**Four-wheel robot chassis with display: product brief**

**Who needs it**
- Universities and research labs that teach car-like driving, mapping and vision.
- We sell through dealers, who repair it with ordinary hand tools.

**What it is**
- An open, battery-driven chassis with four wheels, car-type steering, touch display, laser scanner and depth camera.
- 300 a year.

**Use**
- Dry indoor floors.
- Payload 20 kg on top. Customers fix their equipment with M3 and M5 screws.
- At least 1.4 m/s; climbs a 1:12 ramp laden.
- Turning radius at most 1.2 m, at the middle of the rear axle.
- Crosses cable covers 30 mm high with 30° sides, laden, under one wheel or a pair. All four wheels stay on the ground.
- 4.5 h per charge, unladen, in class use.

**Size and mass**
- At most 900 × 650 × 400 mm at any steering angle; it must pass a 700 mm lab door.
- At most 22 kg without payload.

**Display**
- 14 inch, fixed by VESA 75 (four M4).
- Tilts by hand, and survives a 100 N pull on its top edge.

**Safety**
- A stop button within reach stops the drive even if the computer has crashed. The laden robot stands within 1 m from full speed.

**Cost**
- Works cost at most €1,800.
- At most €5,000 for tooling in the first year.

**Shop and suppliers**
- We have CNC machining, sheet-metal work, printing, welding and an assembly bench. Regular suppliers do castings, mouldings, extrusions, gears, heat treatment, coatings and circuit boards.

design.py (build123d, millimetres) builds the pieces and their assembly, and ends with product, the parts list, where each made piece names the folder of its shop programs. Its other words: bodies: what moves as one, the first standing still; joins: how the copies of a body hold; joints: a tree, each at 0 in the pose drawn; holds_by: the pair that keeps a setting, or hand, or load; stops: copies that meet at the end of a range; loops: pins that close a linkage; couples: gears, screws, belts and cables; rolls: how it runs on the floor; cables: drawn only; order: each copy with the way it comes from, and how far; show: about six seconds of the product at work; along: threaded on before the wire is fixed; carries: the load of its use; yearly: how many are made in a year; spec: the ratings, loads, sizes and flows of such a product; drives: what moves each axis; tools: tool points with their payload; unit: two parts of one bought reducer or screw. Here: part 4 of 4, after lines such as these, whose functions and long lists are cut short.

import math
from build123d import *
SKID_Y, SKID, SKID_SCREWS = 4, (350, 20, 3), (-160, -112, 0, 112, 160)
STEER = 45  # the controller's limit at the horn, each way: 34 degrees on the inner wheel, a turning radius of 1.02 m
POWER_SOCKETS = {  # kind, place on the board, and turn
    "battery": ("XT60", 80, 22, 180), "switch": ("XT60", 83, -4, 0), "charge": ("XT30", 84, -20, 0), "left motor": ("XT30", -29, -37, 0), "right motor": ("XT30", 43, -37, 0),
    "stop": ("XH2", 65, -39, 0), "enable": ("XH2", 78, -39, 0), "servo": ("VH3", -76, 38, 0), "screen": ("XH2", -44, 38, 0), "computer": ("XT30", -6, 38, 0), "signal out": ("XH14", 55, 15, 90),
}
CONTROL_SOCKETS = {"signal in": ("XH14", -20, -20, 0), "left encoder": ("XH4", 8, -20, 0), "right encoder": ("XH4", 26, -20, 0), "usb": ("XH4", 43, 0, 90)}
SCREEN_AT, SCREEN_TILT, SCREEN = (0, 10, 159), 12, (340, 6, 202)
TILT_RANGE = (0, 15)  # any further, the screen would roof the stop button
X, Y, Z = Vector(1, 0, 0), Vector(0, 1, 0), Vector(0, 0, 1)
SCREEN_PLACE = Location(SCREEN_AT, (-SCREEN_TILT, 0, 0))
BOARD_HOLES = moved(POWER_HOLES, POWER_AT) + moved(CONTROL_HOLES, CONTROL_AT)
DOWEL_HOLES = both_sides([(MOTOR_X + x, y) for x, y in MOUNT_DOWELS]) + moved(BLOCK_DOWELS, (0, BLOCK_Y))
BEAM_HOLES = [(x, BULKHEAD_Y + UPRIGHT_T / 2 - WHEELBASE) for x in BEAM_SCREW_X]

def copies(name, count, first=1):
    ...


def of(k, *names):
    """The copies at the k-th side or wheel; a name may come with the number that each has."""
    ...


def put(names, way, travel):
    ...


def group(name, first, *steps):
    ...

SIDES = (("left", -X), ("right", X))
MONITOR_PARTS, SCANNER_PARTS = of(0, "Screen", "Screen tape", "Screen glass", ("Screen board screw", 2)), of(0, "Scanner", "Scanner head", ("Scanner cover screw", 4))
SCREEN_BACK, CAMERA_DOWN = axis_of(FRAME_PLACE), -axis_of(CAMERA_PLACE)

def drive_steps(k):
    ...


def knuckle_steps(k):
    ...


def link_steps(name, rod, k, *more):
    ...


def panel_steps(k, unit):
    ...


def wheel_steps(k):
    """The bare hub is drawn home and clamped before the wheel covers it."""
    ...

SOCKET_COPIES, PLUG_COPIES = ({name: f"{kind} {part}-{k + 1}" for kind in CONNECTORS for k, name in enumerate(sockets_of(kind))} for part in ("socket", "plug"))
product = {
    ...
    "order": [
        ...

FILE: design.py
        put("Cross plate-1", Z, 80), put(copies("Cross plate screw", 4), Y, 25),
        put(copies("Angle bracket", 4), Z, 80), put(copies("Angle foot screw", 4), Z, 30), put(copies("Angle face screw", 4), Y, 25),

        *knuckle_steps(0), *knuckle_steps(1),
        group(
            "front axle", "Front beam-1", put(copies("Kingpin", 2), -Z, 30), put(copies("Kingpin washer", 2), Z, 20), put(copies("Kingpin nut", 2), Z, 20),
            put("@left knuckle", -Z, 50), put("@right knuckle", -Z, 50), put(copies("Kingpin cap", 2), -Z, 15), put(copies("Kingpin screw", 2), -Z, 20),
        ),
        {"put": ["@front axle"], "path": [list(Z * 2), list(Y * 70), list(Z * 80)]}, put(copies("Beam screw", len(BEAM_HOLES)), Z, 20),
        link_steps("tie rod", "Tie rod-1", 0, put(copies("Tie washer", 2), Z, 10)), {"put": ["@tie rod"], "path": [list(-Z * 2), list(-Y * 30), list(Z * 80)]},
        put(copies("Tie bolt", 2), -Z, 35), put(copies("Tie nut", 2), Z, 30),
        put(copies("Post", 8), Z, 20), put(copies("Post washer", 8), -Z, 10), put(copies("Post screw", 8), -Z, 20),
        group("servo", "Servo bracket-1", put(["Servo case-1", "Servo output-1"], Z, 30), put(copies("Servo screw", 4), -Z, 50), put(copies("Servo nut", 4), Z, 40), put("Servo horn-1", -Z, 35), put("Horn screw-1", -Z, 30)),
        put("@servo", Z, 110), put(copies("Servo bracket screw", 4), Z, 50),
        link_steps("drag link", "Drag rod-1", 2), put(["Horn washer-1", "Drag spacer-1"], Z, 60), put("@drag link", Z, 80), put(["Horn bolt-1", "Drag bolt-1"], Z, 70), put("Drag nut-1", -Z, 30),

        *drive_steps(0), *drive_steps(1),
        group(
            "rear axle", "Axle plate-1", put(copies("Dowel", len(DOWEL_HOLES)), Z, 12), put("Skid strip-1", -Z, 10), put(copies("Skid washer", len(SKID_SCREWS)), Z, 10), put(copies("Skid screw", len(SKID_SCREWS)), Z, 15),
            put("Pendulum block-1", Z, 10), put(copies("Block screw", 4), -Z, 20), put("Pendulum shaft-1", Y, 50), put("Pendulum washer-1", -Y, 15), put("Pendulum screw-1", -Y, 25),
            put("@left drive", Z, 50), put("@right drive", Z, 80), put(copies("Mount screw", 8), Z, 80),
        ),
        put("@rear axle", -Y, 100), put("Pendulum shim-1", Y, 12), put("Pendulum circlip-1", Y, 12),
        *[step for k in (0, 1) for step in (group(f"stop {k + 1}", f"Stop bracket-{k + 1}", put(of(k, "Buffer", "Buffer stud"), -Z, 25), put(f"Buffer nut-{k + 1}", Z, 20)), put(f"@stop {k + 1}", Z, 80))],
        put(copies("Stop bracket screw", 4), Z, 40),

        put("Battery tray-1", Z, 30), put("Battery-1", Z, 30), group("strap", "Battery strap-1", put("Battery pad-1", -Z, 65)), put("@strap", Z, 65), put(copies("Strap screw", 4), Z, 70),
        put([*copies("Board standoff", len(BOARD_HOLES)), *copies("Computer standoff", 4)], Z, 20), put(copies("Upper standoff", 4), Z, 20),
        put([*copies("Motor lead clip", 2), *copies("Encoder lead clip", 2)], Z, 20), put(copies("Clip washer", 4), Z, 20), put(copies("Clip screw", 4), Z, 20),
        *[step for board, sockets in (("Power board", POWER_SOCKETS), ("Control board", CONTROL_SOCKETS)) for step in (group(board, f"{board}-1", put([SOCKET_COPIES[name] for name in sockets], Z, 10)), put(f"@{board}", Z, 100))],
        put(copies("Board screw", len(BOARD_HOLES)), Z, 40), put(list(PLUG_COPIES.values()), Z, 15),
        put(of(0, "Computer board", "Computer ports", "Computer heat sink"), Z, 40), put(copies("Computer screw", 4), Z, 35),
        put([*copies("USB plug", 4), "Video plug-1", "Jack plug-1"], -X, 15),
        *panel_steps(0, "Charge socket-1"), *panel_steps(1, ["Main switch-1", "Main switch rocker-1"]),

        group(
            "screen", ["Hinge knuckle-1", "Hinge leaves-1"], put("Screen frame-1", -SCREEN_BACK, 10), put(copies("Hinge leaf screw", 4), SCREEN_BACK, 25),
            put("Screen stand-1", Y, 45), put(copies("Hinge knuckle screw", 3), Z, 12), put(MONITOR_PARTS, -SCREEN_BACK, 15), put(copies("Screen screw", 4), SCREEN_BACK, 15),
            put(["Video plug-2", "Angled plug-1", "Touch plug-1"], X, 15),
        ),
        group("scanner", SCANNER_PARTS, put(copies("Scanner leg", 4), -Z, 12)),
        group("camera", ["Camera-1", "Camera face-1"], put("Camera cradle-1", CAMERA_DOWN, 10), put(copies("Camera screw", 2), CAMERA_DOWN, 18)),
        group(
            "deck", "Deck-1", put(["Stop button-1", "Stop button head-1"], Z, 20), put(["Enable button-1", "Enable button head-1"], Z, 40), put(copies("Button nut", 2), -Z, 40), put("Stop button contacts-1", -Z, 10),
            put(of(0, "Grommet", "Touch grommet"), Z, 12), put("Camera foot-1", Z, 10), put(copies("Camera foot screw", 4), Z, 15), put(copies("Camera foot nut", 4), -Z, 12), put("@camera", Z, 20),
            *[put(f"Camera pivot {part}-{k + 1}", out, 12) for part in ("washer", "screw") for k, (_, out) in enumerate(SIDES)],
            put("@scanner", Z, 15), put(copies("Scanner screw", 4), -Z, 12), put("@screen", Z, 20), put(copies("Stand screw", 4), -Z, 12), put("Ferrite-1", Z, 20),
        ),
        put("@deck", Z, 60), put(copies("Deck washer", 8), Z, 10), put(copies("Deck screw", 8), Z, 16),
        *[step for k in range(4) for step in wheel_steps(k)],
    ],
    "show": [
        {"move": {"roll": 300, "scanner": 720}, "seconds": 1.5},
        {"move": {"steering": -STEER, "scanner": 1080}, "seconds": 0.7},
        {"move": {"steering": STEER, "scanner": 1620}, "seconds": 1.1},
        {"move": {"steering": 0, "screen tilt": TILT_RANGE[1], "scanner": 2000}, "seconds": 0.8},
        {"move": {"roll": 0, "screen tilt": 0, "scanner": 2880}, "seconds": 1.8},
    ],
    "spec": {
        "size": [573, 766, 357], "grams": 19540, "volts": 22.2, "watts": 240, "run_hours": 4.5, "mates": [["Screen frame-1", "VESA 75"]],
        "loads": [
            {"on": "Screen-1", "newtons": 100, "way": list(-Y), "at": list((SCREEN_PLACE * Pos(0, SCREEN[1], SCREEN[2])).position)},  # a hand on its top edge
            {"joint": "pendulum", "newton_metres": 49},  # a wheel of the loaded robot in the air
        ],
    },
}
